**Hand-over after the visit to the hatchery equipment builder**

The customer builds egg-handling lines and sells them to hatcheries through dealers. Moving hatching eggs between trays by hand is hard to staff and cracks eggs. They want a six-axis robot arm on a floor stand, with a suction head that lifts 36 eggs at once. Dealers will also sell the arm alone for any flat machine bed. Bare, it must turn 180° each way, and nothing may hang below its mounting face.

- Volume: 500 a year.
- Reach 1.85 m. Payload 12 kg including the head, with its centre of mass up to 100 mm beyond the tool flange and 50 mm off its axis.
- Eggs: six rows of six at 47.5 mm, 43 mm across, about 60 g, blunt end up. Up to four places may be empty.
- Trays: up to 1.6 m from the stand's centre, with egg tips 0.6 to 1.2 m above the floor.
- Stations spread over 150° round the arm. At the candling lamp the eggs are tilted 45°.
- One tray moved every 10 s. Cups land within 1 mm of their place.
- If the mains fails, the arm stays put and the eggs stay held.
- The stand fits in a 650 mm circle. Everything together weighs under 420 kg, for the dealer's lift truck.
- Fluff and dust all day, a low-pressure hose after each shift.
- Tool flange to ISO 9409-1-40-4-M6; safety to ISO 10218-1.
- A separate cabinet, not ours, supplies 400 V and 24 V. Air is at 4 bar.

This is a premium product. A stopped line costs the hatchery more than a dearer part, but dealers do compare prices.

We are a foundry and machine shop with a sheet-metal corner. We can cut teeth on cylindrical gears only, and none of our machines takes a piece as large as the finished stand.

**Design reasoning**

**1. Stand height comes from the top tray**

With the head pointing down, the wrist centre is 258 mm above the egg tips. For tips at 1.2 m it must be at 1.458 m. On the floor, the arm's shoulder would be at 0.445 m and the wrist would reach only 150 + √(1703² − 1013²) = 1,519 mm. A 530 mm stand lifts the shoulder to 0.975 m, and the same tray can be 1,783 mm away. The links are 900 mm and 795 mm, with a 115 mm rise at the elbow.

**2. What each axis must hold**

I estimate 29 kg for the lower arm, 33 kg for the elbow and 22 kg for forearm and wrist. Worst static cases:

- Axis 2, arm level: 9.81 × (12×1.89 + 22×1.5 + 33×0.95 + 29×0.45) = 980 N m. Available: 1,150 rated, 3,000 peak.
- Axis 3: 9.81 × (12×0.98 + 22×0.6 + 33×0.05) = 260 N m. Available: 400 rated, 1,000 peak.
- Axes 4 and 5: 12 × 9.81 × √(0.185² + 0.05²) = 23 N m. Available: 45 and 36 rated.
- Axis 6: 12 × 9.81 × 0.05 = 6 N m. Available: 15 rated.
- Axis 1 lifts nothing. With an estimated inertia of 175 kg m², its 2,900 N m peak reaches 175°/s in about 0.2 s.

Axes 1 to 3 use bought cycloidal reducers with their own main bearings. The first carries the whole arm's tilting moment, an estimated 3,400 N m when axis 2 peaks, against 3,920 allowed.

**3. The arm hangs on one side**

A forked shoulder would need a second bearing, bored in line with the first. Instead the lower arm is screwed to the right of the frame, and the elbow brings the forearm back to the centre plane. With the tool straight ahead, the flange's axis is then only 36 mm beside the second reducer's seat, so the payload's weight hardly tilts that reducer. Swinging axis 1 loads it more.

**4. Wrist motors in the elbow**

Each wrist motor with its gearhead is 177 mm long and weighs about 2.1 kg. Three at the wrist would add some 45 N m at the elbow and make the wrist bulkier. They sit inside the elbow housing. One turns the forearm through spur gears. The others drive a 30 mm tube and a 12 mm shaft inside it, then spur and bevel gears in the wrist. Overall ratios are 41, 55 and 58 to 1.

We cannot cut bevel teeth, so the three bevel pairs are bought as matched sets and shimmed. The largest pinion of motors 5 and 6 is 49.5 mm across and passes a 50.5 mm seat, so each motor comes out backwards with its pinion on.

**5. Axis 1 stays open in the middle**

A motor on the axis would force the cables outside, where a full turn winds them up. The motor therefore stands 105 mm behind the axis and drives a hollow reducer through a 21 and 84 tooth pair. Six cables rise through a 50 mm way.

They are rated for 360° of twist a metre, so 180° needs at least 0.5 m of free cable. The direct way, 206 mm in and about 230 mm up, is too short. The cables lie in a loop round the base drum, which gives about 1.15 m free: 180 / 1.15 = 157° a metre. The loop stays above the mounting face, so the arm can be sold alone.

**6. A full turn that still ends at a stop**

A fixed block as wide as the lever, 32 mm, would meet the 30 mm stop pin at 195 mm radius and cost 31/195 rad, or 9°, each way. Here the pin pushes a lever 15° aside until it meets a damper, and the axis stops at 181°. The damper takes a bump at about a fifth of full speed. A full-speed crash, about 815 J, bends the lever, which is then replaced. It bends at about 2.2 kN m, 49 mm from the pin, which makes 45 kN. The pin then sees 45,000 × 22.5 / 2,650 = 380 MPa and stays elastic in heat-treated 42CrMo4. Axes 2 and 3 have dampers on the lower arm; whether these and their cast dogs stand a full-speed crash is still to be worked out.

**7. Holding 36 eggs, or 32**

At 30 kPa a cup pulls over 20 N on a 0.6 N egg, so leakage matters more than lift. Each cup's stem has a 0.8 mm orifice. An empty place then leaks about 0.65 × 0.5 mm² × 224 m/s = 4.4 l/min, and four leak 18. The ejector is rated at 60 l/min, less under vacuum. It sits on the head, so only air and a lead come along the arm; a remote pump would have to empty a long hose at every pick.

The suction valve is open without current, so a mains failure leaves the eggs held as long as air still flows. The manifold is cemented acrylic on a stainless bracket. Head, hose arm and eggs weigh about 6 kg.

**8. Iron below, aluminium above**

Base and frame are ductile iron, because their weight loads no lifting axis. Everything cast from the lower arm outward is A356 aluminium. The lower arm sees about 15 MPa at mid-length at axis 2's peak, so stiffness and castable walls set its size. Fatigue at its windows and screw pockets has yet to be calculated.

**Making, at 500 a year**

- Sand castings with cores for base, frame and arm pieces. Seats that must agree are cut in one set-up where the shape allows.
- The elbow's front wall is a separate milled plate, so that a cutter reaches the motor seats.
- The stand is a rolled shell with welded rings. Its top is faced loose, bedded in epoxy and held by twelve M10 screws, so no machine has to take the whole stand.
- Spur gears are hobbed, case-hardened and ground in the bore or centring recess.
- Brackets are laser-cut and folded; cups and plugs are moulded.
- Bought: motors with brakes and resolvers, reducers, bevel sets, bearings, seals, connectors, hose holders, valve and ejector.

**Assembly and service**

1. Join frame, first reducer and base. Draw in the harness, lay its loop from below and close the bottom plate.
2. Bolt the base to the stand; fit the stop lever and the first motor.
3. Add the second reducer and motor, the lower arm, then the elbow with its drive.
4. Build gear housing, forearm and shafts on the bench; screw them to the elbow.
5. Slide in the wrist motors from behind; attach the finished wrist with four screws.
6. Connect cables, fill the gear rooms, set zero at the notches, then fit hose and head.

The cables for axes 3 to 6 plug in under the elbow. A new main harness needs the arm lifted off its stand; the buyer must say whether a hatchery can bear that stop, or the base needs an opening.

**Check against the brief**

- Reach: met, 150 + 900 + √(795² + 115²) = 1,853 mm.
- 12 kg: motor torques suffice statically; the tilting load on reducers 2 and 3 is to be confirmed and the whole arm load-tested.
- Eggs: the grid is met, six by six cups at 47.5 mm; cracking is to be tested.
- Tray zone: the arm reaches 1,783 mm at the top and 1,849 mm at the bottom; the outside hose's slack there is to be tested.
- Stations and tilt: the axes' ranges cover both; the outside hose's travel is to be tested. It limits axis 1 to a 180° span and axes 4 and 6 to 60° each way; the model still has the full ranges, so the controller must set these limits.
- Bare arm: met, ±180°. The lowest screw heads clear the mounting face by 2 mm.
- 10 s a tray: to be tested. A 150° swing takes at least 1 s.
- 1 mm: to be tested. Play in the wrist's gear meshes alone can move a corner cup about 0.5 mm either way. Play in the reducers and gearheads must be added: one arc minute on axis 1 is 0.5 mm at 1.6 m.
- Four empty places: to be tested, once the ejector's curve shows more than 18 l/min at 30 kPa.
- Mains failure: missed for the eggs, which are held only while air lasts. If air fails too, a check valve holds only while every cup is tight, so one empty place lets the eggs go. An air receiver behind a check valve must therefore feed the hose, sized from the ejector's measured air use to last until someone has put a tray under the eggs; it may need room beside the stand. Brake holding is to be tested; axis 2's brake, whose torque we must get from the maker, has to hold 980 / 161 = 6.1 N m.
- Stand: met without the air receiver, 580 mm against 650. The connector box overhangs it at the rear, and the hose's loop at the side.
- Mass: met without the air receiver, about 364 kg estimated. That leaves less than 56 kg for the receiver.
- Wash-down: to be tested. The base has an 8 mm drain hole facing down into the stand. Fluff and dust: also to be tested, as they may clog the 0.8 mm orifices, which lie before the ejector's filter.
- Tool flange: screw circle, pin hole, 25 mm recess and 50 mm rim are met. A 63 mm rim would leave more metal round the threads, but it would be 13 mm too wide for tools that centre on its outside. ISO 10218-1: to be assessed; the brake-release buttons lie 6 mm down in 18 mm wells.
- Volume: the processes suit 500 a year. Price: not costed.
- Cable life at axis 1 and the free loop at the shoulder need a trial on the first arm.

The model that follows has no air receiver. That holds up the release only of arms sold with the suction head.

design.py (build123d, millimetres) builds the pieces and their assembly, and ends with product, the parts list, where each made piece names the folder of its shop programs. Its other words: bodies: what moves as one, the first standing still; joins: how the copies of a body hold; joints: a tree, each at 0 in the pose drawn; stops: copies that meet at the end of a range; couples: gears, screws, belts and cables; followers: pushed along until they touch; cables: drawn only; order: each copy with the way it comes from, and how far; show: about six seconds of the product at work; stands: false if it is held, hung or bolted down; mounted: what a wall, door or bench holds; pushed: stays until it is moved on; carries: the load of its use; yearly: how many are made in a year; spec: the ratings, loads, sizes and flows of such a product; drives: what moves each axis; tools: tool points with their payload. Part 1 of 4:

FILE: design.py
"""Six-axis arm of 1.85 m reach and 12 kg payload, on a pedestal, with a suction head for 36 eggs."""

import math
from bisect import bisect
from collections import namedtuple
from functools import cache
from itertools import accumulate

from build123d import *


# ---------------------------------------------------------------- axes
PEDESTAL_H = 530
SHOULDER = (150, 445)  # axis 2: ahead of axis 1, above the mounting face
LOWER_L = 900  # axis 2 to axis 3
ELBOW_RISE = 115  # axis 3 to axis 4
FORE_L = 795  # axis 3 to the wrist centre
FLANGE_L = 85  # wrist centre to the flange's face
POSE = {1: 37, 2: 42, 3: 14, 4: 0, 5: 34, 6: 5.5}  # from zero: lower arm upright, forearm level
RANGE = {1: (-180, 180), 2: (-95, 155), 3: (-180, 75), 4: (-400, 400), 5: (-120, 120), 6: (-400, 400)}

# Each link's own frame: x forward, y to the robot's left, z up when all axes are at zero.
BASE = Pos(0, 0, PEDESTAL_H) * Rot(0, 0, -POSE[1])
FRAME = BASE * Rot(0, 0, POSE[1])
LOWER = FRAME * Pos(SHOULDER[0], 0, SHOULDER[1]) * Rot(0, POSE[2], 0)
ELBOW = LOWER * Pos(0, 0, LOWER_L) * Rot(0, POSE[3], 0)
FORE = ELBOW * Pos(0, 0, ELBOW_RISE) * Rot(POSE[4], 0, 0)
TILT = FORE * Pos(FORE_L, 0, 0) * Rot(0, POSE[5], 0)
TOOL = TILT * Pos(FLANGE_L, 0, 0) * Rot(0, -90, 0) * Rot(0, 0, POSE[6])

# ---------------------------------------------------------------- standard sizes and features
PITCH = {3: 0.5, 4: 0.7, 5: 0.8, 6: 1, 8: 1.25, 10: 1.5, 12: 1.75, 16: 2}
CLEAR = {3: 3.4, 4: 4.5, 5: 5.5, 6: 6.6, 8: 9, 10: 11, 12: 13.5, 16: 18}
KEYS = {4: (2.5, 1.8), 5: (3, 2.3), 6: (3.5, 2.8)}  # DIN 6885, by width: depth in shaft, depth in hub
CORD, GLAND_DEEP, GLAND_WIDE = 2, 1.55, 2.7  # O-rings: squeezed 22%
TIGHT = 0.02  # a pressed seat over its bore
SLIP = 0.04  # a pilot under its bore
WIDE_TIGHT, WIDE_SLIP = 0.09, 0.16  # the same in the large, milled bores
SNUG = 0.02  # a reducer's spigot under its bore, H7/h6; each such bore is gauged on the machine
LEAD = 0.5  # lead-in chamfer
EDGE_BREAK = 0.35  # on cut edges that a hand meets
LUG_DRAFT = 2
CENTRE = ((0, 0),)

# A machined feature. The tool comes from `side`; the feature starts at the coordinate `level` on that axis, goes `depth`
# in and clears `over` above it, at each point of `at` (the two other coordinates). Kinds: face (round; size: a land left in it), pocket, flat
# (d by size), slot (d wide, size long), bore (H7, with lead-in), groove (size: the bore it lies in), drill, ream,
# tap (size: a fine pitch). `turn` turns a slot about the tool; `on` is the place of a slanted face that bears the feature.
Cut = namedtuple("Cut", "kind side level d depth at over size turn on", defaults=(0, CENTRE, 0, None, 0, Location()))


def polar(radius, angle, about=(0, 0)):
    return (about[0] + radius * math.cos(math.radians(angle)), about[1] + radius * math.sin(math.radians(angle)))


def circle_of(pcd, angles, about=(0, 0)):
    """Points on a pitch circle: at the angles given, or so many evenly, half a step off the first axis."""
    if isinstance(angles, int):
        angles = [(k + 0.5) * 360 / angles for k in range(angles)]
    return tuple(polar(pcd / 2, a, about) for a in angles)


def grid(firsts, seconds):
    return tuple((a, b) for a in firsts for b in seconds)


def spot(side, level, at=(0, 0), turn=0):
    """A place whose z looks toward `side`, at `level` on that axis and `at` on the two others."""
    k = "xyz".index(side[1])
    normal = [0, 0, 0]
    normal[k] = int(side[0] + "1")
    return Plane((*at[:k], level, *at[k:]), x_dir=(1, 0, 0) if k else (0, 1, 0), z_dir=tuple(normal)).location * Rot(0, 0, turn)


def drawn_in(corners, inset):
    """The corners of a convex, anticlockwise outline, `inset` further in."""
    points = [Vector(*c[:2]) for c in corners]
    inward = [Vector(a.Y - b.Y, b.X - a.X).normalized() for a, b in zip(points, points[1:] + points[:1])]
    return [p + (m + n) * (inset / (1 + m.dot(n))) for p, m, n in zip(points, inward[-1:] + inward, inward)]


def outline(corners, inset=0, radius=0):
    """A face through corners (u, v) or (u, v, radius)."""
    points = drawn_in(corners, inset) if inset else [Vector(*c[:2]) for c in corners]
    bends = []
    for a, b, c, corner in zip(points[-1:] + points, points, points[1:] + points[:1], corners):
        r, u, v = corner[2] if len(corner) > 2 else radius, (a - b).normalized(), (c - b).normalized()
        half = math.radians(u.get_angle(v)) / 2
        bends.append([b + u * (r / math.tan(half)), b + (u + v).normalized() * (r / math.sin(half) - r), b + v * (r / math.tan(half))] if r else [b])
    edges = []
    for bend, following in zip(bends, bends[1:] + bends[:1]):
        edges += [Edge.make_three_point_arc(*bend)] if len(bend) > 1 else []
        edges.append(Edge.make_line(bend[-1], following[0]))
    return Face(Wire(edges))


def oblong(u0, u1, v0, v1, radius=0):
    return outline([(u0, v0), (u1, v0), (u1, v1), (u0, v1)], radius=radius)


def spun(profile):
    """The solid that a profile of (diameter, z) or (diameter, z, radius) sweeps about z."""
    return Solid.revolve(Plane.XZ * outline([(p[0] / 2, *p[1:]) for p in profile]), 360, Axis.Z)


def turn(profile, place=Location(), mode=Mode.ADD):
    add(place * spun(profile), mode=mode)


def ring(bore, outside, z0, z1):
    return [(bore, z0), (outside, z0), (outside, z1), (bore, z1)]


def stepped(z0, outside, inside=()):
    """A turned profile from z0: steps (diameter, up to z) outside and inside, with a lead-in on every outer corner."""
    def run(steps):
        return [p for (d, z), start in zip(steps, [z0] + [s[1] for s in steps]) for p in ((d, start), (d, z))]
    corners = run(outside) + run(inside or [(0, outside[-1][1])])[::-1]
    profile = []
    for a, b, c in zip(corners[-1:] + corners, corners, corners[1:] + corners[:1]):
        come, go = Vector((b[0] - a[0]) / 2, b[1] - a[1]), Vector((c[0] - b[0]) / 2, c[1] - b[1])
        edge = LEAD if min(come.length, go.length) > 1.4 else 0.2
        ways = (-come.normalized(), go.normalized())
        profile += [(b[0] + 2 * edge * w.X, b[1] + edge * w.Y) for w in ways] if b[0] and come.cross(go).Z > 0 else [b]
    return profile


def tap_drill(cut):
    """Diameter and depth of the hole under a thread."""
    pitch = cut.size or PITCH[cut.d]
    return round(cut.d - pitch + 0.01, 1), cut.depth + 2.5 * pitch


def removed(cut):
    """What one feature takes away, with its level at z = 0."""
    d, top, floor = cut.d, cut.over, -cut.depth
    if cut.kind in ("flat", "slot"):
        with BuildSketch(Plane.XY.offset(floor), mode=Mode.PRIVATE) as plan:
            Rectangle(d, cut.size) if cut.kind == "flat" else SlotOverall(cut.size, d, rotation=90)
        return Solid.extrude(plan.sketch.face(), (0, 0, top - floor))
    if cut.kind == "tap":
        core, deep = tap_drill(cut)
        return spun([(0, top), (d, top), (d, floor), (core, floor), (core, -deep), (0, -deep - 0.3 * core)])
    if cut.kind == "face" and cut.size:
        return spun(ring(cut.size, d, floor, top))
    if cut.kind == "bore":
        return spun([(0, 0), (d + 2 * LEAD, 0), (d, -LEAD), (d, floor), (0, floor)])
    return spun([(0, top), (d, top), (d, floor), (0, floor - 0.3 * d * (cut.kind in ("drill", "ream")))])


def where(cut, at):
    return cut.on * spot(cut.side, cut.level, at, cut.turn)


def machine(cuts):
    """Takes the features out of the piece that is being built: faces and seats first, then the holes."""
    for holes in (False, True):
        tools = [(cut, removed(cut)) for cut in cuts if (cut.kind in ("drill", "ream", "tap")) == holes]
        if tools:
            add([where(cut, at) * tool for cut, tool in tools for at in cut.at], mode=Mode.SUBTRACT)


def turned(profile, cuts=()):
    with BuildPart() as piece:
        turn(profile)
        machine(cuts)
    return piece.part


def threads(cuts):
    """The tapped holes among the features."""
    return [{"male": False, "d": c.d, "pitch": c.size or PITCH[c.d], "from": point(where(c, at)),
             "to": point(where(c, at), 0, 0, -c.depth)} for c in cuts if c.kind == "tap" for at in c.at]


def gland(side, level, bore, at=CENTRE, wide=CORD):
    """The recess for an O-ring of that bore; without a pilot inside it, the ring lies against the wall."""
    return Cut("pocket", side, level, bore + 2 * wide, GLAND_DEEP, at)


def sealed_bore(side, level, d, depth, at=CENTRE):
    """A pilot bore with an O-ring in its mouth."""
    return [gland(side, level, d, at, GLAND_WIDE), Cut("bore", side, level - int(side[0] + "1") * GLAND_DEEP, d, depth - GLAND_DEEP, at)]


def oil_ports(ports):
    """For each (side, level, place, depth): seat and thread of a DIN 908 M10x1 plug, and the drilling to the oil."""
    return [cut for side, level, at, depth in ports
            for cut in (Cut("pocket", side, level, 18, 0, [at], 12), Cut("drill", side, level, 9, depth, [at]), Cut("tap", side, level, 10, 10, [at], size=1))]


def zero_mark(side, level, *at, turn=0, length=16):
    """A notch that lines up with one on the next link when the axis is at zero; the turn counters are set there."""
    return Cut("slot", side, level, 4, 1.5, at, 4, length, turn)


def stud(d, pitch, length):
    """A male thread from z = 0 downward."""
    return [{"male": True, "d": d, "pitch": pitch, "from": [0, 0, 0], "to": [0, 0, -length]}]


def point(frame, x=0, y=0, z=0):
    return [round(v, 4) for v in (frame * Pos(x, y, z)).position]


def way(frame, x=0, y=0, z=1):
    return [round(v, 7) for v in ((frame * Pos(x, y, z)).position - frame.position).normalized()]


def boss(side, level, d, height, at, draft=5):
    """Cast cones, d across at `level`, that widen over `height` into the wall behind them."""
    cone = spun([(0, 0), (d, 0, 1.5), (d + 2 * height * math.tan(math.radians(draft)), -height), (0, -height)])
    add([spot(side, level, a) * cone for a in at])


def facets(side, rows, mode=Mode.ADD):
    """A creased body through rows (level, face)."""
    add(Solid.make_loft([(spot(side, level) * face).outer_wire() for level, face in rows], ruled=True), mode=mode)


def lug(side, corners, level, root, tip, radius=3, mode=Mode.ADD):
    """A cast block that has these corners at `level`, and narrows from its root to its tip."""
    slope = math.copysign(math.tan(math.radians(LUG_DRAFT)), tip - root)
    facets(side, [(end, outline(corners, slope * (end - level), radius)) for end in (root, tip)], mode)


def notch(side, level, at, heading, width, height, mode=Mode.SUBTRACT):
    """A drafted recess for a screw's head, open toward `heading`."""
    facets(side, [(level + int(side[0] + "1") * rise, Pos(*at) * Rot(0, 0, heading) * oblong(-half, 30, -half, half, half - 0.5))
                  for rise in (0, height) for half in [width / 2 + rise / 45]], mode)


# ---------------------------------------------------------------- flowing bodies
def section(x, half, z0, z1, above, below, mid, slope):
    """The outline across X at x: 2 x half wide at height mid, z0 to z1 high; above and below say how full it is (2: an ellipse)."""
    edges = []
    for high, power in ((z1 - mid, above), (z0 - mid, below)):
        lean = min(slope * abs(high), 0.6 * half)
        turns = [k * math.pi / 400 for k in range(401)]
        rise = [abs(math.sin(t)) ** (2 / power) if 0 < k < 400 else 0 for k, t in enumerate(turns)]
        fine = [Vector(x, (half - lean * r) * math.copysign(abs(math.cos(t)) ** (2 / power), math.cos(t)), mid + high * r) for t, r in zip(turns, rise)]
        run = [0, *accumulate((b - a).length for a, b in zip(fine, fine[1:]))]
        spots = [(bisect(run, s := run[-1] * k / 12) - 1, s) for k in range(1, 12)]
        points = [fine[0], *(fine[i] + (fine[i + 1] - fine[i]) * ((s - run[i]) / (run[i + 1] - run[i])) for i, s in spots), fine[-1]]
        ends = [Vector(0, -lean, sign * high).normalized() * (run[-1] / 12) for sign in (1, -1)]
        edges.append(Edge.make_spline(points, ends, parameters=list(range(13)), scale=False))
    return Wire(edges)


def even(rows):
    """Rows at even steps, on curves that pass through the given ones and never overshoot them."""
    steps = [math.hypot(b[0] - a[0], max(abs(v - u) for u, v in zip(a[1:4], b[1:4]))) for a, b in zip(rows, rows[1:])]
    rates = [[(v - u) / h for u, v in zip(a, b)] for a, b, h in zip(rows, rows[1:], steps)]
    slopes = [rates[0], *([2 * p * q / (p + q) if p * q > 0 else 0 for p, q in zip(a, b)] for a, b in zip(rates, rates[1:])), rates[-1]]
    out, count = [], min(max(round(sum(steps) / 15), 20), 56)
    for i in range(count):
        s, k = i * sum(steps) / (count - 1), 0
        while k < len(steps) - 1 and s > steps[k]:
            s, k = s - steps[k], k + 1
        t, h = s / steps[k], steps[k]
        out.append([(1 + 2 * t) * (1 - t) ** 2 * a + t * (1 - t) ** 2 * h * p + t * t * (3 - 2 * t) * b + t * t * (t - 1) * h * q
                    for a, b, p, q in zip(rows[k], rows[k + 1], slopes[k], slopes[k + 1])])
    return out


def flowing(rows, at=Plane.XY, draft=1.5):
    """A smooth solid along X through rows (x, half width, z0, z1, fullness above, fullness below, mid), drafted from mid."""
    rows = even(rows)
    near = [(rows[max(k - 1, 0)], rows[min(k + 1, len(rows) - 1)]) for k in range(len(rows))]
    steep = [min(math.hypot(1, (b[1] - a[1]) / (b[0] - a[0])), 4) for a, b in near]
    return Solid.make_loft([at * section(*r, math.tan(math.radians(draft)) * s) for r, s in zip(rows, steep)])


def casting(skin, room, cuts):
    with BuildPart() as piece:
        add(skin)
        add(room, mode=Mode.SUBTRACT)
        machine(cuts)
    return piece.part


# ---------------------------------------------------------------- bought drives: their mating sizes
# Cycloidal reducers: the flange seats on z = 0, the output looks up; `back` is the spigot below the seat.
Reducer = namedtuple("Reducer", "outside flange body front back output face holes screw taps tap dowel bore")
REDUCER_1 = Reducer(250, 18, 210, 38, 26, 186, 44, circle_of(232, 14), 10, circle_of(150, range(30, 360, 40)), 12, polar(75, 10), 76)
REDUCER_2 = Reducer(222, 35, 182, 48, 26, 160, 54, circle_of(204, 16), 10, circle_of(132, [*range(-68, 13, 16), *range(168, 249, 16)]), 10, (0, -66), 34)
REDUCER_3 = Reducer(166, 14, 132, 27, 30, 112, 32, circle_of(150, 16), 6, circle_of(92, [*range(-12, 55, 22), *range(126, 193, 22)]), 8, (0, 46), 34)
# Angled plugs: thread, coupling ring, height; the outlet's height, diameter and reach
Plug = namedtuple("Plug", "thread ring high out outlet reach")
M12_PLUG, M23_PLUG, PLUG_THREAD_L = Plug(12, 15, 21, 13, 13, 28), Plug(23, 28, 42, 27, 26, 60), 6
# Servo motors: the flange seats on z = 0, the shaft points down; `head` is the length of a planetary gearhead.
# `plug` is the power plug; `sockets`: how far it lies from the resolver's, and both from the flange.
Motor = namedtuple("Motor", "side length pilot holes screw shaft reach key journal end_screw head plug sockets")
MOTOR_L = Motor(112, 298, 80, circle_of(130, 4), 8, 19, 45, 6, 25, 6, 0, M23_PLUG, (38, 180))
MOTOR_M = Motor(92, 160, 80, circle_of(108, 4), 6, 19, 45, 6, 20, 6, 0, M12_PLUG, (20, 112))
MOTOR_S = Motor(60, 122, 50, circle_of(70, 4), 5, 14, 35, 5, 12, 5, 55, M12_PLUG, (20, 140))
MOTOR_KEY_L, GEARHEAD_FLANGE = 25, 10
MOTOR_BEHIND = 51  # from a reducer's seat to that of the motor on its axis

# ---------------------------------------------------------------- end stops, just past the ranges
# Axis 1: the pin under the frame's nose pushes a lever aside until that meets a damper, so the axis has its full turn. The damper takes 40 J,
# a fifth of full speed. From full speed, 815 J, the lever lands on the lug's heel, bends 20 degrees at 2.2 kN m and is replaced; the axis
# stands by 196 degrees, and the pin stays elastic at 45 kN, 380 MPa. Lever, dampers and lugs
STOP_PIN_AT, STOP_PIN_D, STOP_PIN_L, STOP_SPIGOT_L, STOP_THREAD = (195, 0), 30, 90, 32, 16
LEVER_AT, LEVER_L, LEVER_TAIL, LEVER_W, LEVER_T = (-330, 0), 175, 20, 32, 25
LEVER_SWING, HEEL_SWING = 15, 23  # to the damper, and on to the heel
LEVER_DAMPER, LEVER_DAMPER_AT = 30, 45
PIVOT_D, PIVOT_L, PIVOT_THREAD, PIVOT_PLAY = 20, 40, (16, 22), 0.3  # ISO 7379
STOP_1 = 180 - LEVER_SWING + math.degrees(math.asin((-LEVER_AT[0] * math.sin(math.radians(LEVER_SWING)) - (LEVER_W + STOP_PIN_D) / 2) / STOP_PIN_AT[0]))
# Axes 2 and 3: a dog on the lower arm's inner face has a damper on each end. Seats: (x, z) and heading, for the low and the high end
Dog = namedtuple("Dog", "damper stud y top seats waist")
OVERRUN, DAMPER_H, DAMPER_STUD_L = 1, 15, 12
ELBOW_STOP_R, ELBOW_STOP_ANGLE = 114, 32.5  # the third axis' dampers strike so far from the arm's middle
DOGS = {2: Dog(30, 8, -70, -55, (((-75, 106), 180), ((41, 140), 0)), ((-26, 116), (-30, 148))),
        3: Dog(25, 6, -106, -92, tuple((polar(-DAMPER_H, heading, polar(ELBOW_STOP_R, sign * ELBOW_STOP_ANGLE - 90, (0, LOWER_L))), heading)
                                       for sign, heading in ((-1, 180 - ELBOW_STOP_ANGLE), (1, ELBOW_STOP_ANGLE))), ((0, 772), (0, 802)))}
STOP_ANGLES = {1: (-STOP_1, STOP_1), **{k: (RANGE[k][0] - OVERRUN, RANGE[k][1] + OVERRUN) for k in DOGS}}


def damper_seats(dog):
    return [spot("-y", dog.y, at, heading) * Rot(0, 90 + LUG_DRAFT, 0) for at, heading in dog.seats]


def struck_face(end, *across):
    """Points (x, z) of the frame's face that a damper of axis 2 strikes."""
    at, heading = DOGS[2].seats[end]
    place = Pos(*SHOULDER) * Rot(0, 0, -STOP_ANGLES[2][end]) * Pos(*at) * Rot(0, 0, heading)
    return [tuple(point(place, DAMPER_H, v)[:2]) for v in across]


# ---------------------------------------------------------------- base
BASE_PARTING, BASE_TOP, BASE_DECK = 9, 165, 135
FEET, FOOT_H = (0, 120, 240), 38
FOOT_HOLES = circle_of(500, FEET)
BOX_REAR, BOX_FRONT, BOX_HALF, BOX_TOP = -396, -224, 160, 205
PANEL_Z = 105
PANEL_HOLES = grid((-135, 0, 135), (PANEL_Z - 75, PANEL_Z + 75))
BASE_PAD = (-260, -122)
BASE_BRACKET_HOLES = circle_of(30, (0, 180), BASE_PAD)
CABLE_TUBE_D, CABLE_WAY_D = 60, 50
SEAT_1 = 206  # the frame's seat for the first reducer
CARRIER_1 = SEAT_1 - REDUCER_1.face
CARRIER_RING = 70  # the O-ring under the carrier, inside its screws
BOTTOM_SCREWS = circle_of(410, range(-136, 137, 68))  # none under the cable way
HARNESS_X, NECK_CEILING, NECK_SEAT = -206, 110, 122
HARNESS_SCREWS = grid((HARNESS_X,), (-70, 70))
FOOT_DOWELS, FOOT_DOWEL = circle_of(500, (-127, 127)), (12, 20)  # in blind holes at both ends
BASE_PAD_Z, LEVER_Z, STOP_LUG_TOP = BOX_TOP + 2, BOX_TOP + 10, BOX_TOP + 39
STOP_LUG_FROM, HEEL_FROM, STOP_LUG_TO, STOP_LUG_T, HEEL_T = 26, 68, 86, 22, 42  # along the lever, and across it
PIVOT_SEAT = LEVER_Z + LEVER_T + PIVOT_PLAY - PIVOT_L
DRAIN_AT, DRAIN_Z, RIB_TOP = (0, 70), 150, 163  # the first reducer's oil leaves through its carrier
BASE_PORTS = [("+y", 164, (0, DRAIN_Z), 96)]
BASE_EARTH = Cut("tap", "-x", BOX_REAR + 9, 4, 9, [(-115, 51)])
LEVER_MID, STOP_LUG_FACE = LEVER_Z + LEVER_T / 2, LEVER_W / 2 + DAMPER_H + LEVER_T / 2 * math.sin(math.radians(LUG_DRAFT))
LEVER_SEATS = [Pos(*LEVER_AT) * Rot(0, 0, side * LEVER_SWING) * Pos(LEVER_DAMPER_AT, side * STOP_LUG_FACE, LEVER_MID) * Rot(side * (90 - LUG_DRAFT), 0, 0) for side in (-1, 1)]


@cache
def base_skin():
    with BuildPart() as foot:
        for level, root, inset in ((FOOT_H + 3, 185, 2), (-2, 218, 0.5)):
            facets("+z", [(BASE_PARTING, oblong(root, 282, -58, 58, 12)), (level, oblong(root + inset, 282 - inset, inset - 58, 58 - inset, 12))])
        for y in (-52, 52):  # gussets
            facets("+z", [(BASE_PARTING, oblong(170, 266, y - 11, y + 11, 4)), (142, oblong(173, 207, y - 7, y + 7, 4))])
    with BuildPart() as rib:
        facets("+z", [(128, oblong(112, 192, -6, 6, 3)), (147, oblong(113, 180, -5, 5, 3)), (RIB_TOP, oblong(114, 128, -4, 4, 3))])
    with BuildPart() as box:  # connector box; low at its root, where the stop pin passes
        facets("+z", [(BASE_PARTING, oblong(BOX_REAR - 6, BOX_FRONT + 5, -BOX_HALF - 5, BOX_HALF + 5, 10)), (BOX_TOP, oblong(BOX_REAR - 2, BOX_FRONT, -BOX_HALF, BOX_HALF, 10))])
        fillet(box.edges().group_by(Axis.Z)[-1], 9)
        facets("+z", [(BASE_PARTING, oblong(-260, -100, -148, 148, 10)), (125, oblong(-255, -104, -144, 144, 10))])
    with BuildPart() as skin:
        turn([(0, BASE_PARTING), (432, BASE_PARTING), (424, 104, 20), (372, 138, 20), (240, 156, 10), (220, 157, 3), (214, BASE_TOP + 3), (0, BASE_TOP + 3)])
        add([Rot(0, 0, a) * foot.part for a in FEET])
        add([Rot(0, 0, a + b) * rib.part for a in FEET for b in range(24, 97, 12)])
        add(box.part)
        boss("+z", BASE_PAD_Z + 3, 62, 8, [BASE_PAD])
        boss("+z", LEVER_Z + 3, 46, 16, [LEVER_AT])
        for side in (-1, 1):  # each lug: the damper's seat, and the heel
            for swing, face, thick, start, end in ((LEVER_SWING, STOP_LUG_FACE, STOP_LUG_T, STOP_LUG_FROM, HEEL_FROM + 4), (HEEL_SWING, LEVER_W / 2, HEEL_T, HEEL_FROM, STOP_LUG_TO)):
                flank = Pos(*LEVER_AT) * Rot(0, 0, side * swing) * Pos(0, side * (face + thick / 2))
                corners = ((start, -thick / 2), (end, -thick / 2), (end, thick / 2), (start, thick / 2))
                lug("+z", [point(flank, *p)[:2] for p in corners], LEVER_MID, BOX_TOP - 3, STOP_LUG_TOP)
        lug("+z", [(-24, 100), (24, 100), (24, 167), (-24, 167)], RIB_TOP, 126, RIB_TOP + 0.5, 5)  # round the drain
    return skin.part


@cache
def base_room():
    with BuildPart() as room:
        turn([(0, BASE_PARTING - 14), (388, BASE_PARTING - 14), (382, 92, 15), (350, 116, 15), (210, BASE_DECK - 3, 10), (0, BASE_DECK - 3)])
        facets("+x", [(x, oblong(-125, 125, PANEL_Z - 65, PANEL_Z + 65, 12)) for x in (BOX_REAR - 10, BOX_REAR + 25)])
        facets("+x", [(x, oblong(-146, 146, 22, BOX_TOP - 14, 12)) for x in (BOX_REAR + 18, BOX_FRONT - 13)])
        facets("+x", [(x, oblong(-128, 128, 22, NECK_CEILING, 12)) for x in (BOX_FRONT - 20, -100)])
        turn([(0, 160), (36, 160, 6), (46, BOX_TOP), (0, BOX_TOP)], Pos(*LEVER_AT), Mode.SUBTRACT)
        (y, z), = BASE_EARTH.at
        facets("+x", [(x, oblong(y - 6, y + 6, 15, z + 6, 5)) for x in (BASE_EARTH.level - 2, BASE_EARTH.level + 16)], Mode.SUBTRACT)
    return room.part


BASE_CUTS = [
    Cut("face", "-z", 0, 160, at=circle_of(470, FEET), over=5),
    Cut("pocket", "-z", BASE_DECK, 22, 0, REDUCER_1.taps, 6),
    Cut("face", "+z", BASE_TOP, 224, over=5),
    Cut("bore", "+z", BASE_TOP, REDUCER_1.output, BASE_TOP - CARRIER_1),
    gland("+z", CARRIER_1, CARRIER_RING),
    Cut("bore", "+z", CARRIER_1 - GLAND_DEEP, CABLE_TUBE_D, 22 - GLAND_DEEP),
    Cut("pocket", "+z", CARRIER_1 - 22, 54, 9),
    Cut("drill", "+z", CARRIER_1, CLEAR[12], 31, REDUCER_1.taps),
    Cut("ream", "+z", CARRIER_1, 6, 10, [REDUCER_1.dowel]),
    Cut("pocket", "+z", FOOT_H, 36, 0, FOOT_HOLES, 5),
    Cut("drill", "-z", 0, CLEAR[16], FOOT_H + 4, FOOT_HOLES),
    Cut("drill", "+z", CARRIER_1, 8, CARRIER_1 - DRAIN_Z, [DRAIN_AT]),
    gland("+z", CARRIER_1, 10, [DRAIN_AT]),
    *oil_ports(BASE_PORTS),
    zero_mark("+z", RIB_TOP + 0.5, (0, 144)),
    Cut("face", "+z", BASE_PAD_Z, 68, at=[BASE_PAD], over=5),
    Cut("face", "+z", LEVER_Z, 54, at=[LEVER_AT], over=5),
    Cut("bore", "+z", LEVER_Z, PIVOT_D, LEVER_Z - PIVOT_SEAT, [LEVER_AT]),
    Cut("tap", "+z", PIVOT_SEAT, PIVOT_THREAD[0], PIVOT_THREAD[1] + 3, [LEVER_AT]),
    Cut("tap", "+z", BASE_PAD_Z, 8, 19, BASE_BRACKET_HOLES),
    Cut("flat", "-x", BOX_REAR, 340, at=[(0, PANEL_Z)], over=10, size=210),
    Cut("tap", "-x", BOX_REAR, 6, 12, PANEL_HOLES),
    Cut("pocket", "-x", BASE_EARTH.level, 16, 0, BASE_EARTH.at, 4),
    BASE_EARTH,
    Cut("pocket", "+z", NECK_SEAT, 14, 0, HARNESS_SCREWS, 5),
    Cut("drill", "+z", NECK_SEAT, CLEAR[6], 14, HARNESS_SCREWS),
]
BOTTOM_CUTS = [Cut("tap", "-z", BASE_PARTING, 5, 10, BOTTOM_SCREWS), Cut("ream", "-z", 0, FOOT_DOWEL[0], 14, FOOT_DOWELS), Cut("tap", "+x", 282, 8, 12, [(0, 18)])]
STOP_LUG_CUTS = [Cut("tap", "-z", -STOP_LUG_T, DOGS[2].stud, STOP_LUG_T, over=1, on=seat) for seat in LEVER_SEATS]  # right through, from behind


def make_base():
    return casting(base_skin(), base_room(), BASE_CUTS + BOTTOM_CUTS + STOP_LUG_CUTS)


# ---------------------------------------------------------------- frame
SKIRT_Z, CEILING_Z, DECK_Z = 172, 294, 312
TUBE_SEAL_Z = CEILING_Z + 8.5
# Above that seal a grommet shuts the cable way against water; it turns with the frame, and its bead lies in a groove
GROMMET_D, GROMMET_Z, GROMMET_H, GROMMET_SQUEEZE = 64, TUBE_SEAL_Z + 1, 15, 0.5
BEAD_D, BEAD_Z, BEAD_W = 67, GROMMET_Z + 2.5, 3
MOTOR_1_AT = (-105, 0)
BARREL_R, BARREL_RIGHT, BARREL_LEFT = 130, -50, 66
SEAT_2 = -36
MOTOR_2_SEAT = SEAT_2 + MOTOR_BEHIND
COLUMN_WINDOW = (130, 245, 298, 332)
SKIRT_D, NOSE_Z, STOP_SEAT = 272, 260, 250
FRAME_PAD, FRAME_PAD_Z, FRAME_BRACKET_TURN = (SHOULDER[0], 38), 578, 7
FRAME_BRACKET_HOLES = circle_of(30, (FRAME_BRACKET_TURN, FRAME_BRACKET_TURN + 180), FRAME_PAD)
FRAME_CLAMP_AT, FRAME_CLAMP_Y = (-35, 268), -128
FRAME_CLAMP_TURN = -75  # the trunks leave it rising, so that their loop to the arm hangs clear of the stop lever
# Axis 1 is filled through the deck until oil stands in the left port, 12 up the gears' teeth; the right port lowers it for a change of motor.
FRAME_PORTS = [("+z", DECK_Z, (-12, 80), 23), ("+y", 125, (0, 285), 38), ("-y", -127, (10, 238), 38),
               ("+z", 562, (107, -8), 42), ("+y", MOTOR_2_SEAT, (SHOULDER[0], SHOULDER[1] - 76), 23)]


@cache
def frame_skin():
    x, z = SHOULDER
    with BuildPart() as turret:
        turn([(0, SKIRT_Z - 7), (SKIRT_D - 4, SKIRT_Z - 7), (SKIRT_D, 180, 20), (SKIRT_D, 230, 8), (256, 240, 6), (256, DECK_Z + 2, 8), (236, DECK_Z + 7), (0, DECK_Z + 7)])
        facets("+z", [(level, outline([(rear + 3, -half), (-60, -half), (-60, half), (rear + 3, half), (rear, 0, 0)], radius=14))
                      for level, rear, half in ((215, -122, 30), (262, -160, 56), (DECK_Z + 7, -168, 62))])  # seat of the first motor
        draft = outline([(0, SKIRT_Z - 6), (140, SKIRT_Z - 2), (140, DECK_Z + 1), (0, DECK_Z + 5), (-140, DECK_Z + 1), (-140, SKIRT_Z - 2)])
        facets("+x", [(-200, draft), (200, draft)], Mode.INTERSECT)
    with BuildPart() as column:
        with BuildSketch(Plane.XZ) as side:
            with BuildLine():
                FilletPolyline((x + BARREL_R, z), (x + BARREL_R - 8, NOSE_Z - 3), (160, NOSE_Z - 3), (112, 206), (52, 206), (52, 330), polar(BARREL_R, 200, SHOULDER), radius=24)
                ThreePointArc(polar(BARREL_R, 200, SHOULDER), (x, z + BARREL_R), (x + BARREL_R, z))
            make_face()
        extrude(side.sketch, amount=-BARREL_RIGHT + 2, dir=(0, -1, 0), taper=2)
        extrude(-side.sketch.face(), amount=BARREL_LEFT, dir=(0, 1, 0), taper=2)
        fillet(column.edges().group_by(Axis.Y)[-1], 18)
        fillet(column.edges().group_by(Axis.Y)[0], 6)
    with BuildPart() as skin:
        add(turret.part)
        add(column.part)
        apron = [(56, 244), (100, 244), (116, 264), *struck_face(1, 26, -32), (56, 324)]  # under the shoulder; its front stops the arm
        lug("-y", apron, DOGS[2].y, -30, -82, 5)
        facets("-y", [(-81, outline(apron, 3, 5)), (-100, outline([(60, 248), (70, 248), (74, 268), (84, 280), (84, 320), (60, 320)], radius=4))])
        lug("-y", [(36, 305), (72, 305), *struck_face(0, 18, -18)], DOGS[2].y, 0, -82)  # stops it behind
        pad = [(174, STOP_SEAT - 2), (256, STOP_SEAT - 2), (256, 268), (174, 268)]
        for side in (-26, 26):
            lug("-y", pad, side, 0, side)
        facets("-y", [(0, oblong(x - 32, x + 32, 560, FRAME_PAD_Z + 4, 4)), (60, oblong(x - 30, x + 30, 562, FRAME_PAD_Z + 2, 4))])
        facets("-y", [(0, oblong(x - 32, x + 32, 560, FRAME_PAD_Z + 4, 4)), (-14, oblong(x - 28, x + 28, 561, 570, 4))])
        boss("-y", FRAME_CLAMP_Y - 2, 50, 25, [FRAME_CLAMP_AT])
    return skin.part


@cache
def frame_room():
    with BuildPart() as room:
        turn([(0, 160), (246, 160), (246, SEAT_1 - 3), (204, SEAT_1 - 3), (204, 237), (184, 237), (184, CEILING_Z - 3, 4), (0, CEILING_Z - 3)])
        turn([(0, 0), (174, 0), (176, 30), (220, 30), (222, 46), (0, 46)], spot("-y", SEAT_2 + 27, SHOULDER))
        turn([(0, 3), (170, 3, 4), (186, 60), (0, 60)], spot("+y", MOTOR_2_SEAT, SHOULDER))
        facets("-y", [(y, outline([(114, 270), (158, 276), (172, 302), (218, 302), (226, 274), (259, 274), (262, 378), (205, 337), (74, 337), (74, 308), (104, 300)], radius=5))
                      for y in (-32, 52)])  # the column is hollow
        facets("-y", [(y, oblong(*COLUMN_WINDOW, 10)) for y in (45, BARREL_LEFT + 2)])
    return room.part


def moved(points, by):
    return tuple((a + by[0], b + by[1]) for a, b in points)


FRAME_CUTS = [
    Cut("face", "-z", SKIRT_Z, SKIRT_D + 6, over=8),
    Cut("pocket", "-z", SKIRT_Z, REDUCER_1.outside + 3, SEAT_1 - SKIRT_Z),
    *sealed_bore("-z", SEAT_1, REDUCER_1.body, 34),
    Cut("face", "-z", CEILING_Z, 100, over=5),
    Cut("bore", "-z", CEILING_Z, 80, TUBE_SEAL_Z - CEILING_Z),
    Cut("tap", "-z", SEAT_1, 10, 20, REDUCER_1.holes),
    Cut("pocket", "-z", STOP_SEAT, STOP_PIN_D + 6, 0, [STOP_PIN_AT], 20),
    Cut("bore", "-z", STOP_SEAT, STOP_PIN_D, STOP_SPIGOT_L, [STOP_PIN_AT]),
    Cut("tap", "-z", STOP_SEAT + STOP_SPIGOT_L, STOP_THREAD, 20, [STOP_PIN_AT]),
    Cut("face", "+z", DECK_Z, 166, at=[MOTOR_1_AT], over=8),
    Cut("bore", "+z", DECK_Z, MOTOR_L.pilot, 5, [MOTOR_1_AT]),
    Cut("pocket", "+z", DECK_Z - 5, 50, 53, [MOTOR_1_AT]),
    Cut("tap", "+z", DECK_Z, 8, 13, moved(MOTOR_L.holes, MOTOR_1_AT)),
    Cut("pocket", "-z", TUBE_SEAL_Z, GROMMET_D, 16),
    Cut("groove", "-z", BEAD_Z, BEAD_D, BEAD_W, size=GROMMET_D),
    Cut("flat", "+z", FRAME_PAD_Z, 70, at=[(SHOULDER[0], 25)], over=6, size=80),
    Cut("tap", "+z", FRAME_PAD_Z, 8, 14, FRAME_BRACKET_HOLES),
    Cut("pocket", "-y", BARREL_RIGHT, REDUCER_2.outside + 6, SEAT_2 - BARREL_RIGHT, [SHOULDER], 4),
    *sealed_bore("-y", SEAT_2, REDUCER_2.body, 30, [SHOULDER]),
    Cut("bore", "-y", SEAT_2 + 30, MOTOR_L.pilot, 25, [SHOULDER]),
    Cut("tap", "-y", SEAT_2, 10, 18, moved(REDUCER_2.holes, SHOULDER)),
    Cut("face", "-y", FRAME_CLAMP_Y, 54, at=[FRAME_CLAMP_AT], over=4),
    Cut("tap", "-y", FRAME_CLAMP_Y, 6, 13, [FRAME_CLAMP_AT]),
    Cut("pocket", "-y", -116, 12, 0, [(58, 220)], 14),
    Cut("face", "+y", MOTOR_2_SEAT, 160, at=[SHOULDER], over=5),
    Cut("tap", "+y", MOTOR_2_SEAT, 8, 12, moved(MOTOR_L.holes, SHOULDER)),
    Cut("slot", "+x", 272, 16, 15, [(28, 303)], 6, 44),
    *oil_ports(FRAME_PORTS),
    zero_mark("+y", SKIRT_D / 2, (0, SKIRT_Z + 6)),
    zero_mark("+z", SHOULDER[1] + BARREL_R - 2, (SHOULDER[0], BARREL_RIGHT + 6)),
]


def make_frame():
    return casting(frame_skin(), frame_room(), FRAME_CUTS)


# ---------------------------------------------------------------- lower arm
ARM_PLANE = Plane((0, 0, 0), x_dir=(0, 0, 1), z_dir=(0, -1, 0))
ARM_MID = 150
OUTPUT_2, SEAT_3 = SEAT_2 - REDUCER_2.face, -96
OUTPUT_3 = SEAT_3 - REDUCER_3.face
SHOULDER_FLOOR, ELBOW_FLOOR = -150, -152  # the seats of the screws in the kidney pockets
# along the arm, half depth, inner and outer face, fullness outside and inside
ARM_ROWS = [(-92, 12, 132, 162, 3, 3), (-87, 31, 112, 171, 3.5, 4), (-72, 58, 102, 182, 4, 5), (-42, 82, 97, 197, 4, 5), (0, 92, 94, 212, 3.5, 5),
            (70, 90, 90, 221, 3.5, 5), (160, 86, 86, 220, 4, 5), (270, 83, 86, 215, 4.5, 5), (450, 79, 91, 211, 4.5, 5), (640, 74, 97, 209, 4.5, 5),
            (760, 71, 101, 210, 4.5, 5), (830, 70, 116, 209, 4, 5), (900, 71, 128, 200, 3.5, 4), (932, 63, 130, 189, 4, 4), (955, 45, 132, 178, 4, 4),
            (967, 24, 135, 169, 3.5, 3.5), (971, 10, 141, 160, 3, 3)]
ARM_ROOM = [(48, 42, 130, 190, 3, 3), (66, 66, 114, 205, 3.5, 4), (110, 76, 104, 209, 3.5, 5), (160, 75, 97, 209, 4, 5), (270, 71, 97, 204, 4.5, 5),
            (450, 68, 102, 200, 4.5, 5), (640, 63, 108, 198, 4.5, 5), (705, 61, 114, 199, 4.5, 5), (755, 60, 132, 199, 4.5, 5), (805, 58, 137, 198, 4, 4), (845, 52, 140, 195, 3.5, 3),
            (862, 36, 146, 186, 3, 3)]
ARM_WINDOWS = ((87, 58, 30), (848, 50, 28))  # along the arm, long and short width
ARM_PRINT = ((-170, 1), (-250, -1.2))  # the openings' draft: y, and how much wider they are there
SADDLES, SADDLE_SPAN = ((218, -219), (623, -212)), 58  # along the arm, seat
ARM_SLOT = (17, 240, 425)  # under the cables: half width, from, to
ARM_CLAMPS, ARM_TIE, TIE_EYE = ((172, -222), (765, -226)), (476, -213), -25  # along the arm, seat; the tie's screw beside the cables
BUFFER_AT, BUFFER_X = (-ARM_MID, 272), 80
ELBOW_RELIEF = -121  # the inner face, where the elbow's lug swings past
ARM_EARTH = Cut("tap", "-y", -214, 4, 9, [(33, 735)])
# Threads in round bosses, with each boss's diameter: the earth lug's, the cable tie's, and two for the user's equipment
ARM_BOSSES = ((ARM_EARTH, 24), (Cut("tap", "-y", ARM_TIE[1], 5, 14, [(TIE_EYE, ARM_TIE[0])]), 16), (Cut("tap", "-y", -212, 8, 15, grid((-50, 50), (412,))), 18))


def kidney(inner, outer, first, last, grow):
    with BuildSketch(mode=Mode.PRIVATE) as sketch:
        Circle(outer + grow)
        Circle(inner - grow, mode=Mode.SUBTRACT)
        add(outline([(0, 0), polar(3 * outer, first), polar(3 * outer, last)], -grow), mode=Mode.INTERSECT)
        fillet(sketch.vertices(), 9 + grow)
    return sketch.sketch.face()


def oval(at, long, short, rows):
    """A body along y through rows (y, how much wider it is there)."""
    return Solid.make_loft([spot("-y", y, at) * Wire([Edge.make_ellipse(long / 2 + grow, short / 2 + grow, start_angle=a, end_angle=a + 180) for a in (0, 180)])
                            for y, grow in rows], ruled=True)


@cache
def lower_arm_skin():
    with BuildPart() as skin:
        add(flowing([(*row, ARM_MID) for row in ARM_ROWS], ARM_PLANE))
        turn([(0, ELBOW_RELIEF), (278, ELBOW_RELIEF, 5), (310, -95), (0, -95)], spot("+y", 0, (0, LOWER_L)), Mode.SUBTRACT)
        for dog in DOGS.values():
            (a, b), (c, d) = ([polar(dog.damper / 2 + 3, heading + side, at) for side in (-90, 90)] for at, heading in dog.seats)
            lug("-y", [a, b, dog.waist[0], c, d, dog.waist[1]], dog.y, -135, dog.top, 2)
        lug("-y", [(56, 750), (80, 750), (80, 762), (56, 762)], -124, -ARM_MID, -124, 4)  # nib on the front edge
        add([oval(at, d, d, ((thread.level - 2, 0), (thread.level + 10, 1))) for thread, d in ARM_BOSSES for at in thread.at])
        boss("+y", OUTPUT_2 + 5, 172, 55, CENTRE, 1.5)
        boss("+y", OUTPUT_3 + 5, 132, 22, [(0, LOWER_L)], 1.5)
        pads = [(x, y, z, 9, 12) for z, y in SADDLES for x in (-SADDLE_SPAN, SADDLE_SPAN)] + [(0, y, z, 16, 11) for z, y in ARM_CLAMPS]
        for x, y, z, wide, high in pads:
            facets("-y", [(y + down, oblong(x - wide - grow, x + wide + grow, z - high - grow, z + high + grow, 8)) for down, grow in ((-2, 0), (23, 1))])
        flat = outline([(x, y - ARM_MID) for x, y in ((BUFFER_X - 1.1, -50), (BUFFER_X, 0), (BUFFER_X - 1.1, 50), (95, 50), (95, -50))])
        facets("+z", [(BUFFER_AT[1] + dz, flat) for dz in (-32, 32)], Mode.SUBTRACT)  # for the buffer, drafted from the parting
        for z, floor, inner, outer, spans in ((0, SHOULDER_FLOOR, 40, 80, ((-81, 25), (155, 261))), (LOWER_L, ELBOW_FLOOR, 24, 59, ((-28, 70), (110, 208)))):
            for span in spans:
                facets("-y", [(floor - 2 - rise, Pos(0, z) * kidney(inner, outer, *span, rise / 25)) for rise in (0, 75)], Mode.SUBTRACT)
    return skin.part


def arm_window(z, long, short):
    """An oval opening, drawn on outward as the print that carries the core."""
    return oval((0, z), long, short, ARM_PRINT)


def arm_slot():
    half, z0, z1 = ARM_SLOT
    return Solid.make_loft([(spot("-y", y) * oblong(-half - grow, half + grow, z0 - grow, z1 + grow, half + grow - 2)).outer_wire() for y, grow in ARM_PRINT], ruled=True)


def shoulder_recess():
    return spot("+y", 0) * spun([(0, -184), (54, -184, 8), (56, -136, 6), (104, -136, 8), (104, OUTPUT_2), (101, OUTPUT_2 + 40), (0, OUTPUT_2 + 40)])


@cache
def lower_arm_room():
    with BuildPart() as room:
        add(flowing([(*row, ARM_MID + 15) for row in ARM_ROOM], ARM_PLANE))
        add([arm_slot(), *(arm_window(*window) for window in ARM_WINDOWS)])
        facets("-y", [(y, oblong(-20, 20, 0, 72, 6)) for y in (-126, -180)])
        add(shoulder_recess())
    return room.part


ELBOW_TAPS = moved(REDUCER_3.taps, (0, LOWER_L))

LOWER_ARM_CUTS = [
    Cut("face", "+y", OUTPUT_2 + 3, 180, over=5),
    Cut("bore", "+y", OUTPUT_2 + 3, REDUCER_2.output, 3),
    Cut("face", "+y", OUTPUT_3 + 3, 184, at=[(0, LOWER_L)], over=8),
    Cut("bore", "+y", OUTPUT_3 + 3, REDUCER_3.output, 3, [(0, LOWER_L)]),
    Cut("drill", "+y", OUTPUT_2, CLEAR[10], 64, REDUCER_2.taps),
    Cut("drill", "+y", OUTPUT_3, CLEAR[8], 28, ELBOW_TAPS),
    Cut("ream", "+y", OUTPUT_2, 6, 10, [REDUCER_2.dowel]),
    Cut("ream", "+y", OUTPUT_3, 6, 10, moved([REDUCER_3.dowel], (0, LOWER_L))),
    Cut("pocket", "-y", SHOULDER_FLOOR, 20, 0, REDUCER_2.taps, 4),
    Cut("pocket", "-y", ELBOW_FLOOR, 16, 0, ELBOW_TAPS, 4),
    Cut("pocket", "-y", -195, 16, 5, [(0, 0), (0, LOWER_L)], 25),
    *[cut for z, y in SADDLES for at in [grid((-SADDLE_SPAN, SADDLE_SPAN), (z,))] for cut in (Cut("face", "-y", y, 32, 0, at, 4), Cut("tap", "-y", y, 6, 14, at))],
    *[cut for z, y in ARM_CLAMPS for cut in (Cut("face", "-y", y, 42, 0, [(0, z)], 4), Cut("tap", "-y", y, 6, 16, [(0, z)]))],
    *[cut for thread, d in ARM_BOSSES for cut in (Cut("face", "-y", thread.level, d + 4, 0, thread.at, 4), thread)],
    zero_mark("+y", DOGS[2].top, (0, 136), length=42),
    zero_mark("+y", DOGS[3].top, (0, 796)),
]
ARM_JIG_CUTS = [Cut("tap", "+x", BUFFER_X, 6, 15, [BUFFER_AT]),
                *(Cut("tap", "+z", 0, dog.stud, DAMPER_STUD_L + 2, over=1, on=seat) for dog in DOGS.values() for seat in damper_seats(dog))]


def make_lower_arm():
    return casting(lower_arm_skin(), lower_arm_room(), LOWER_ARM_CUTS + ARM_JIG_CUTS)


# ---------------------------------------------------------------- elbow housing, its covers, motor plate and gear housing
AXIS_4 = (0, ELBOW_RISE)
HOUSE_REAR, HOUSE_FRONT, PLATE_FRONT, NOSE_END = -62, 138, 150, 307
HOUSE_PARTING, HOUSE_LEFT, HOUSE_WALL, HOUSE_CORNER, REAR_LIP = -62, 110, 8, 10, 9
MOTOR_3_SEAT = SEAT_3 + MOTOR_BEHIND
HOUSE_SCREWS = ((-70, 205), (85, 192), (95, 129), (85, 34), (0, 25), (-70, 36))
HOUSE_DOWELS = ((-46, 216), (46, 27))
HOUSE_SEAT = 172  # under the heads of those screws
REAR_SCREWS = ((-73, 209), (82, 199), (91, 95), (-73, 90))
SIDE_SCREWS, SIDE_RING = circle_of(164, 6), 150
USER_HOLES, USER_SEAT = grid((-40, 112), (190,)), -91
CHIN_FRONT, CHIN_HOLE, CHIN_SEAT = 130, (108, -10), -81
# Where the power trunk and the signal trunk plug in: place, thread and body differ, so neither fits the other's socket
Socket = namedtuple("Socket", "at thread body")
TRUNK_SOCKETS = (Socket((50, -66), 32, 36), Socket((4, -68), 25, 27))
ELBOW_PORTS = [("-z", -89, (-12, -64), 28), ("-x", -89, (-64, 12), 28)]  # drain and filler
ELBOW_LUG = (STOP_ANGLES[3][1] - 90 + ELBOW_STOP_ANGLE, STOP_ANGLES[3][0] + 270 - ELBOW_STOP_ANGLE)  # its two faces, round axis 3
# Spur stages at the elbow, module 1.5: teeth of pinion and wheel, and where the motor lies round axis 4.
# Each pinion is smaller than its motor's pilot, so the two come out together through the rear cover
MODULE = 1.5
STAGES = {4: (20, 82, 60), 5: (30, 41, 146), 6: (31, 30, 0)}
WRIST_MOTORS = {k: polar(MODULE * (a + b) / 2, angle, AXIS_4) for k, (a, b, angle) in STAGES.items()}


def house_corners(y0, y1, z0, z1):
    ridge = HOUSE_PARTING - 4
    return [(y0, z0 + 20), (ridge, z0), (y1 - 22, z0 + 4), (y1, z0 + 26), (y1, z1 - 42), (y1 - 36, z1 - 5), (ridge, z1), (y0, z1 - 22)]


def house_section(y0, y1, z0, z1, inset=0):
    return outline(house_corners(y0, y1, z0, z1), inset, HOUSE_CORNER)


REAR_SECTION, MID_SECTION, FRONT_SECTION = (-86, 104, 68, 232), (-88, 108, 10, 237), (-88, 108, 12, 228)
CHIN = [(20, -80), (70, -112), (CHIN_FRONT + 5, -102), (CHIN_FRONT + 5, 50), (20, 50)]


@cache
def elbow_housing_skin():
    with BuildPart() as skin:
        facets("+x", [(HOUSE_REAR, house_section(*REAR_SECTION)), (20, house_section(*MID_SECTION)), (HOUSE_FRONT, house_section(*FRONT_SECTION))])
        turn([(0, SEAT_3 - 2), (172, SEAT_3 - 2), (180, -80, 8), (186, HOUSE_PARTING), (178, HOUSE_LEFT + 2), (0, HOUSE_LEFT + 2)], spot("+y", 0))
        facets("-y", [(-74, outline(CHIN, 12, 8)), (HOUSE_PARTING, outline(CHIN, 0, 14)), (78, outline(CHIN, 3.5, 14)), (88, outline(CHIN, 14, 8))])
        low, high = ELBOW_LUG  # the dampers strike it at both ends of the travel
        lug("-y", [polar(96, low), polar(134, low), polar(134, high), polar(96, high)], DOGS[3].y, -70, ELBOW_RELIEF + 3, 4)
        lug("-y", [polar(106, low + 9), polar(140, low + 6), polar(140, high - 6), polar(106, high - 9)], DOGS[3].y, ELBOW_RELIEF, -92, 9, Mode.SUBTRACT)
        lug("-y", [(18, 186), (58, 186), (58, 227), (18, 227)], 104, 60, 104, 5)  # pad on the left shoulder
        boss("-y", USER_SEAT, 16, 8, USER_HOLES, 15)
        boss("-y", CHIN_SEAT, 22, 10, [CHIN_HOLE], 15)
    return skin.part


@cache
def elbow_housing_room():
    with BuildPart() as room:
        facets("+x", [(HOUSE_REAR - 8, house_section(*REAR_SECTION, REAR_LIP)), (HOUSE_REAR + 5, house_section(*REAR_SECTION, REAR_LIP)),
                      (HOUSE_REAR + 8, house_section(-86, 104, 66, 232, 7)), (20, house_section(*MID_SECTION, HOUSE_WALL)),
                      (HOUSE_FRONT + 8, house_section(*FRONT_SECTION, HOUSE_WALL))])
        facets("-y", [(y, outline(CHIN, 12, 8)) for y in (-52, 74)])
        turn(ring(0, 176, -100, MOTOR_3_SEAT + 2), spot("+y", 0), Mode.SUBTRACT)  # the bulkhead between reducer and motor
        # round the motor the wall is thick enough to feed the side cover's flange as it freezes
        turn([(0, MOTOR_3_SEAT + 2), (156, MOTOR_3_SEAT + 2), (152, 84), (146, 90), (146, HOUSE_LEFT + 6), (0, HOUSE_LEFT + 6)], spot("+y", 0))
        for side, level, points, d, length in (("+x", HOUSE_FRONT, HOUSE_SCREWS + HOUSE_DOWELS, 20, 30), ("-x", HOUSE_REAR, REAR_SCREWS, 16, 20)):
            lump = spun([(0, 10), (d, 10), (d, -length, d / 2 - 2), (0, -length)])
            add([spot(side, level, at) * lump for at in points], mode=Mode.SUBTRACT)
        turn([(0, SEAT_3 - 6), (127, SEAT_3 - 6), (124, SEAT_3 + 31), (0, SEAT_3 + 31)], spot("+y", 0))
    return room.part


ELBOW_HOUSING_CUTS = [
    Cut("face", "-y", SEAT_3, 178, over=4),
    *sealed_bore("-y", SEAT_3, REDUCER_3.body, 34),
    Cut("bore", "-y", SEAT_3 + 34, MOTOR_M.pilot, 20),
    Cut("tap", "-y", SEAT_3, 6, 14, REDUCER_3.holes),
    Cut("tap", "-y", USER_SEAT, 8, 15, USER_HOLES),  # for the user's equipment; plugged until then
    Cut("tap", "-y", CHIN_SEAT, 8, 15, [CHIN_HOLE]),
    Cut("slot", "-y", MID_SECTION[0], 4, 1, grid((28,), (110, 120)), 2, 14, 90),
    Cut("face", "+y", HOUSE_LEFT, 186, over=4),
    Cut("face", "+y", MOTOR_3_SEAT, 128, over=4),
    Cut("tap", "+y", MOTOR_3_SEAT, 6, 10, MOTOR_M.holes),
    gland("+y", HOUSE_LEFT, SIDE_RING),
    Cut("tap", "+y", HOUSE_LEFT, 5, 13, SIDE_SCREWS),
    Cut("flat", "+x", HOUSE_FRONT, 204, at=[(10, 120)], over=8, size=224),
    Cut("tap", "+x", HOUSE_FRONT, 8, 19, HOUSE_SCREWS),
    Cut("ream", "+x", HOUSE_FRONT, 6, 11, HOUSE_DOWELS),
    *[cut for at, thread, body in TRUNK_SOCKETS for cut in (Cut("pocket", "+x", CHIN_FRONT, body + 10, 0, [at], 6), Cut("pocket", "+x", CHIN_FRONT, thread - 1.5, 11, [at]),
                                                            Cut("tap", "+x", CHIN_FRONT, thread, 11, [at], size=1.5))],
    Cut("flat", "-x", HOUSE_REAR, 200, at=[(9, 152)], over=10, size=168),
    Cut("tap", "-x", HOUSE_REAR, 5, 12, REAR_SCREWS),
    *oil_ports(ELBOW_PORTS),
    zero_mark("-z", -87, (0, SEAT_3 + 5)),
]


def make_elbow_housing():
    return casting(elbow_housing_skin(), elbow_housing_room(), ELBOW_HOUSING_CUTS)


COVER_BACK, COVER_WALL, COVER_SEAT = -110, 5, HOUSE_REAR - 10
COVER_SECTION, REAR_NOTCHES = (-86, 104, 70, 232), (165, 45, -30, 195)


@cache
def rear_cover_skin():
    with BuildPart() as skin:
        facets("+x", [(x, house_section(*COVER_SECTION, inset)) for x, inset in ((HOUSE_REAR + 2, 0), (COVER_BACK + 10, 4), (COVER_BACK, 15))])
        for (y, z), heading in zip(REAR_SCREWS, REAR_NOTCHES):
            notch("-x", COVER_SEAT - 2, (y, -z), -heading, 14, 40)
    return skin.part


@cache
def rear_cover_room():
    with BuildPart() as room:
        facets("+x", [(x, house_section(*COVER_SECTION, inset + COVER_WALL)) for x, inset in ((HOUSE_REAR + 3, 0), (COVER_BACK + 12, 4), (COVER_BACK + COVER_WALL, 12))])
        for (y, z), heading in zip(REAR_SCREWS, REAR_NOTCHES):
            notch("-x", HOUSE_REAR + 4, (y, -z), -heading, 23, 54)
    return room.part


REAR_COVER_CUTS = [
    Cut("flat", "+x", HOUSE_REAR, 200, at=[(9, 152)], over=4, size=168),
    Cut("drill", "+x", HOUSE_REAR, CLEAR[5], 12, REAR_SCREWS),
    Cut("pocket", "-x", COVER_SEAT, 11, 0, REAR_SCREWS, 4),
]


def make_rear_cover():
    return casting(rear_cover_skin(), rear_cover_room(), REAR_COVER_CUTS)


def side_cover_skin():  # over the third motor
    return spun([(0, -2), (178, -2), (177, 8, 2), (150, 8, 3), (140, 16, 8), (0, 16)])


def side_cover_room():
    return spun([(0, -3), (143, -3), (132, 11, 4), (0, 11)])


SIDE_COVER_CUTS = [Cut("face", "-z", 0, 184, over=4), Cut("drill", "-z", 0, CLEAR[5], 8, SIDE_SCREWS), Cut("pocket", "+z", 6, 10, 0, SIDE_SCREWS, 3)]


def make_side_cover():
    return casting(side_cover_skin(), side_cover_room(), SIDE_COVER_CUTS)


MOTOR_SLIDE = 0.25  # motors 5 and 6 are pushed into mesh by up to this, before their screws are tightened
GEARHEAD_SCREWS = tuple(p for at in WRIST_MOTORS.values() for p in moved(MOTOR_S.holes, at))
MOTOR_PLATE_CUTS = [
    Cut("bore", "+x", PLATE_FRONT, 28, 8, [AXIS_4]),
    Cut("pocket", "+x", PLATE_FRONT - 8, 22, 1, [AXIS_4]),
    Cut("drill", "+x", PLATE_FRONT, CLEAR[8], 13, HOUSE_SCREWS),
    Cut("ream", "+x", PLATE_FRONT, 6, 14, HOUSE_DOWELS),
    Cut("bore", "-x", HOUSE_FRONT, MOTOR_S.pilot, 12.5, [WRIST_MOTORS[4]]),
    Cut("bore", "-x", HOUSE_FRONT, MOTOR_S.pilot + 2 * MOTOR_SLIDE, 12.5, [WRIST_MOTORS[5], WRIST_MOTORS[6]]),
    Cut("tap", "+x", PLATE_FRONT, MOTOR_S.screw, PLATE_FRONT - HOUSE_FRONT, GEARHEAD_SCREWS),
]


def make_motor_plate():  # the housing's front wall, a piece of its own so that a mill reaches the motor seats
    with BuildPart() as plate:
        extrude(spot("+x", HOUSE_FRONT) * house_section(*FRONT_SECTION), amount=PLATE_FRONT - HOUSE_FRONT, dir=(1, 0, 0))
        machine(MOTOR_PLATE_CUTS)
    return plate.part


TAPER_BEARING = (60, 95, 23)  # 32012 X
TAPER_REAR, MOUTH, CUP_SETBACK = 207, 282, 5.5
CUP_SHOULDER_D = 91  # fine-bored with the pinion's seat, it is the datum for the cups' bore
PINION_BEARING = 204  # carries the far end of the long fourth pinion
CARRIER_SCREWS = circle_of(110, 6)
LUG_X, LUG_HOLES = 206, grid((-18, 8), (228,))
GUARD_X, GUARD_HOLES = 242, grid((-28, 28), (22,))
HOUSE_NOTCHES = (45, 0, -45, -90, 220)  # the first screw shares a scoop with the filler plug
FILLER_AT, SCOOP = (-71, 185), [(-100, 173), (-59, 173), (-59, 215), (-80, 238), (-100, 238)]
GEAR_PORTS = [("+x", HOUSE_SEAT, FILLER_AT, 16), ("-y", -84, (180, 74), 32), ("-z", 15, (164, -50), 56)]  # filler, level and drain


@cache
def gear_housing_skin():
    with BuildPart() as skin:
        facets("+x", [(x, house_section(*FRONT_SECTION, inset)) for x, inset in ((PLATE_FRONT - 2, 0), (178, 1), (206, 8), (217, 20))])
        turn([(0, 160), (173, 160), (170, 222, 40), (150, 262, 80), (144, NOSE_END + 2), (0, NOSE_END + 2)], spot("+x", 0, AXIS_4))
        facets("+x", [(PLATE_FRONT - 2, oblong(-34, 24, 200, 241, 6)), (LUG_X + 2, oblong(-32, 22, 202, 239, 6))])
        boss("+x", GUARD_X + 2, 17, GUARD_X + 4 - PLATE_FRONT, GUARD_HOLES, 1.5)
        facets("+x", [(HOUSE_SEAT + 2 + rise, outline(SCOOP, -rise / 45, 9)) for rise in (0, 140)], Mode.SUBTRACT)
        for at, heading in zip(HOUSE_SCREWS[1:], HOUSE_NOTCHES):
            notch("+x", HOUSE_SEAT + 2, at, heading, 18, 140)
    return skin.part


@cache
def gear_housing_room():
    with BuildPart() as room:
        turn([(0, 140), (142, 140), (138, TAPER_REAR - 4), (86, TAPER_REAR - 4), (88, MOUTH + 3), (119, MOUTH + 3), (121, NOSE_END + 6), (0, NOSE_END + 6)], spot("+x", 0, AXIS_4))
        for axis, d, end in ((4, 52, PINION_BEARING - 3), (5, 56, 188), (6, 58, 188)):
            turn([(0, 140), (d + 3, 140), (d, end, 4), (0, end)], spot("+x", 0, WRIST_MOTORS[axis]))
        facets("+x", [(x, Pos(*FILLER_AT) * Rot(0, 0, -56) * oblong(-half, 30, -half, half, 5)) for x, half in ((140, 7), (158, 6))])  # from the filler
    return room.part
